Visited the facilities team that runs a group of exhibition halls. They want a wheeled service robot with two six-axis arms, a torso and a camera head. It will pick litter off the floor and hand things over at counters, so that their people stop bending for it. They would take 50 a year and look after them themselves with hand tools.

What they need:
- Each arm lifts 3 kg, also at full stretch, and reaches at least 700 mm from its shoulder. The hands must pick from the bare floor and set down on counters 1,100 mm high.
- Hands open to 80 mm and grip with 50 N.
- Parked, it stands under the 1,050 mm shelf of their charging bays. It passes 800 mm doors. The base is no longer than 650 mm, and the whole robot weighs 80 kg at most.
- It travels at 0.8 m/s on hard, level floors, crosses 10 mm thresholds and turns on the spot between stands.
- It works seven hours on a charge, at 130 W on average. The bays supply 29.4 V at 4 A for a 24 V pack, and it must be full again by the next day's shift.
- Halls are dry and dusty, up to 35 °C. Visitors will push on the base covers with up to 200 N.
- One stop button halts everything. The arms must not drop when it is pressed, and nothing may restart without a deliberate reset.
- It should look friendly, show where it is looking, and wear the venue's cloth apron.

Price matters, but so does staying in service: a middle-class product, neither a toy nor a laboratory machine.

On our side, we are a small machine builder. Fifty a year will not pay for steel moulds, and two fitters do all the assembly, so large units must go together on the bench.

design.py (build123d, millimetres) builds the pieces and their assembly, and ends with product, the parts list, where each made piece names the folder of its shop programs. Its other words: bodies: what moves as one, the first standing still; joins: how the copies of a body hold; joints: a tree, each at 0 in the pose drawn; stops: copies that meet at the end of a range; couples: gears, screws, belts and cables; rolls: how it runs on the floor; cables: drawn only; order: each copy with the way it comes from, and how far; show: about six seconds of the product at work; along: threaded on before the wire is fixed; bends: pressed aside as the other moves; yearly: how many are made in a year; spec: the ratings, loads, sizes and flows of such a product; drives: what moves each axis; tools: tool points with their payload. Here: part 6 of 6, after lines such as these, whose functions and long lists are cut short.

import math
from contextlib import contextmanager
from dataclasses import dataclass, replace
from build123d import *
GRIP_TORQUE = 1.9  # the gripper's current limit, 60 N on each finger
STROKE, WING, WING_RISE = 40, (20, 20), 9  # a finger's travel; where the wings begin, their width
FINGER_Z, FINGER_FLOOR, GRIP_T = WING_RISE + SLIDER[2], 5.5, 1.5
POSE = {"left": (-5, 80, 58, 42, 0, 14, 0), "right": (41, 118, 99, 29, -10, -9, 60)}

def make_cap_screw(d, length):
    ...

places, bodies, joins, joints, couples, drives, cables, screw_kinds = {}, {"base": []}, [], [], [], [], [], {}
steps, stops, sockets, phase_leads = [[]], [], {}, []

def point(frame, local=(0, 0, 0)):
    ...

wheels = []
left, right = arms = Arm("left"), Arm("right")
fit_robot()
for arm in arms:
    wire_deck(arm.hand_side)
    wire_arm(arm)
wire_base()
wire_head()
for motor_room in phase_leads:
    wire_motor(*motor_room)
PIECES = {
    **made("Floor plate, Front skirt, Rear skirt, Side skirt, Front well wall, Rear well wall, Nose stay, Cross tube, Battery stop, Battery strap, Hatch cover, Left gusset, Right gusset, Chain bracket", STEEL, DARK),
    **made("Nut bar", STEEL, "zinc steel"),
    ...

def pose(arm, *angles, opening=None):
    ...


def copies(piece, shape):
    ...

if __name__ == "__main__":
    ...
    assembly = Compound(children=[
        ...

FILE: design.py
        *copies("Cap screw M6x16", make_cap_screw(6, 16)),  # Cap screw M6x16
        *copies("Cap screw M6x20", make_cap_screw(6, 20)),  # Cap screw M6x20
        *copies("Cap screw M6x25", make_cap_screw(6, 25)),  # Cap screw M6x25
        *copies("Cap screw M6x45", make_cap_screw(6, 45)),  # Cap screw M6x45
        *copies("Cap screw M6x80", make_cap_screw(6, 80)),  # Cap screw M6x80
        *copies("Cap screw M8x20", make_cap_screw(8, 20)),  # Cap screw M8x20
    ])

product = {
    "name": "Wheeled two-arm service robot",
    "yearly": 50,
    "pieces": PIECES,
    "bodies": bodies,
    "joins": joins,
    "joints": joints,
    "couples": couples,
    "drives": drives,
    "stops": stops,
    "bends": [[f"Brush strip-{k}", f"Carriage arm-{k}"] for k in (1, 2)],
    "rolls": {"along": [0, -1, 0], "wheels": wheels},
    # The controller keeps the two arms' moment about the front axle under half of the base's, so full load at full reach is for one arm at a time.
    # It also keeps the arms off each other, the deck and the shells: an arm that is turned in over the deck has less of J2 and J3.
    # It brakes at 1 m/s2, drives at 0.3 m/s with the lift up, and lowers the last 120 mm at 20 mm/s, stopping at 100 N more than the deck's weight.
    "tools": [{"on": f"Gripper plate-{k + 1}", "at": point(arm.grip, (0, 0, FINGER_Z + 55)), "payload_kg": 3} for k, arm in enumerate(arms)],
    # Rails. Pack 24 V (29.4 when full), 40 Ah, 60 A fuse, on two cores of 10 mm2; the main switch enables its protection board.
    #   24 V live, from the power board: computer 5 A; deck 3 A; safety relay, fan and the key that frees the lift's brake 2 A.
    #   24 V drives, behind the main contactor: each wheel driver 25 A (it limits its draw to that), lift driver 15 A.
    #   24 V arms, behind the main contactor and the arms' own: each arm 15 A.
    #   5 V from the hub, on the deck's live lead: three cameras, the speaker and three adapters, 2.2 A. The lidar has a USB port of the computer.
    #   12 V, 5 A from the converter, on the right arm's terminals: both head servos, through the TTL adapter that commands them.
    # Loads. Hub motors, encoders and brakes: the wheel driver of their side, 5 mm lead through the axle. Lift servo and encoder: lift driver, 7 mm lead; its brake by way of the brake board.
    #   CAN and the stop signal run from the computer and the relay through the lift driver to both wheel drivers. Limit switches: the lift driver's inputs, inside the mast.
    #   Arm motors: the driver board in each joint, 16 A peak in the phases, by an MR30 plug. Its sensor counts 46 turns of the rotor, also without power, and no joint needs more than 43;
    #   the count is set once, on the bench, with a 60 mT service magnet and the joint at the end of its range.
    #   An arm's lead has 2 x 1.5 mm2 and CAN, ended by 120 ohm in its adapter and in the gripper; J2 and J3 lifting 3 kg at full speed take 12 A of its 15.
    #   Deck: two single cores of 1.5 mm2 for each arm, the live lead and USB, inside the mast and through the energy chain to the terminals and the hub under the beam.
    #   They fill 24 of the chain's 30, and bend on 43, which is 9.6 diameters of the thickest.
    # Stop. Both contacts of the button go to the safety relay; the computer can trip it too. Its instant outputs open the arms' contactor, by wire, and call a braked stop of wheels and lift.
    #   Each joint's board then brakes its windings with 11.5 A at the most (70 N m at J2), and an arm sinks to its rest at 20 degrees a second, 30 if loaded.
    #   The delayed outputs open the main contactor 1.5 s later, when the brakes of hubs and lift have fallen.
    #   Power comes back only by the reset button, and only if both contactors' mirror contacts say that they had opened.
    #   The key frees the lift's brake only while the lift driver has no supply; the brake board then joins the servo's phases, and the deck sinks at 60 mm/s.
    "cables": cables,
    "order": steps[0],
    "show": [
        {"move": {"roll": 300, "head pan": 25, **pose(left, 5, 140, 85, 30, 0, 0, opening=80), **pose(right, -10, 60, 50, 20, 0, 0)}, "seconds": 1.5},
        {"move": {"lift": -4, "head tilt": 10, **pose(left, 5, 160, 92, 22, 0, 45)}, "seconds": 1},
        {"move": pose(left, opening=25), "seconds": 0.5},
        {"move": {"lift": 420, "head pan": 0, "head tilt": -25, **pose(left, -10, 95, 70, 0, -45, 0), **pose(right, 10, 95, 70, 0, 45, 80, opening=80)}, "seconds": 2.5},
        {"move": {"head pan": -30, **pose(left, opening=80), **pose(right, opening=25)}, "seconds": 0.5},
        {"move": {"roll": 0, "lift": 0, "head pan": 0, "head tilt": 0, **{k: 0 for arm in arms for k in pose(arm, *POSE[arm.side][:6], opening=0)}}, "seconds": 2.5},
    ],
    "spec": {"grams": 72000, "volts": 24, "watts": 130, "run_hours": 7,
             "work": [{"drive": left("grip"), "by": "motor", "out": left("finger 1"), "travel": STROKE, "newtons": 50, "rated": 1000 * GRIP_TORQUE}]},
}
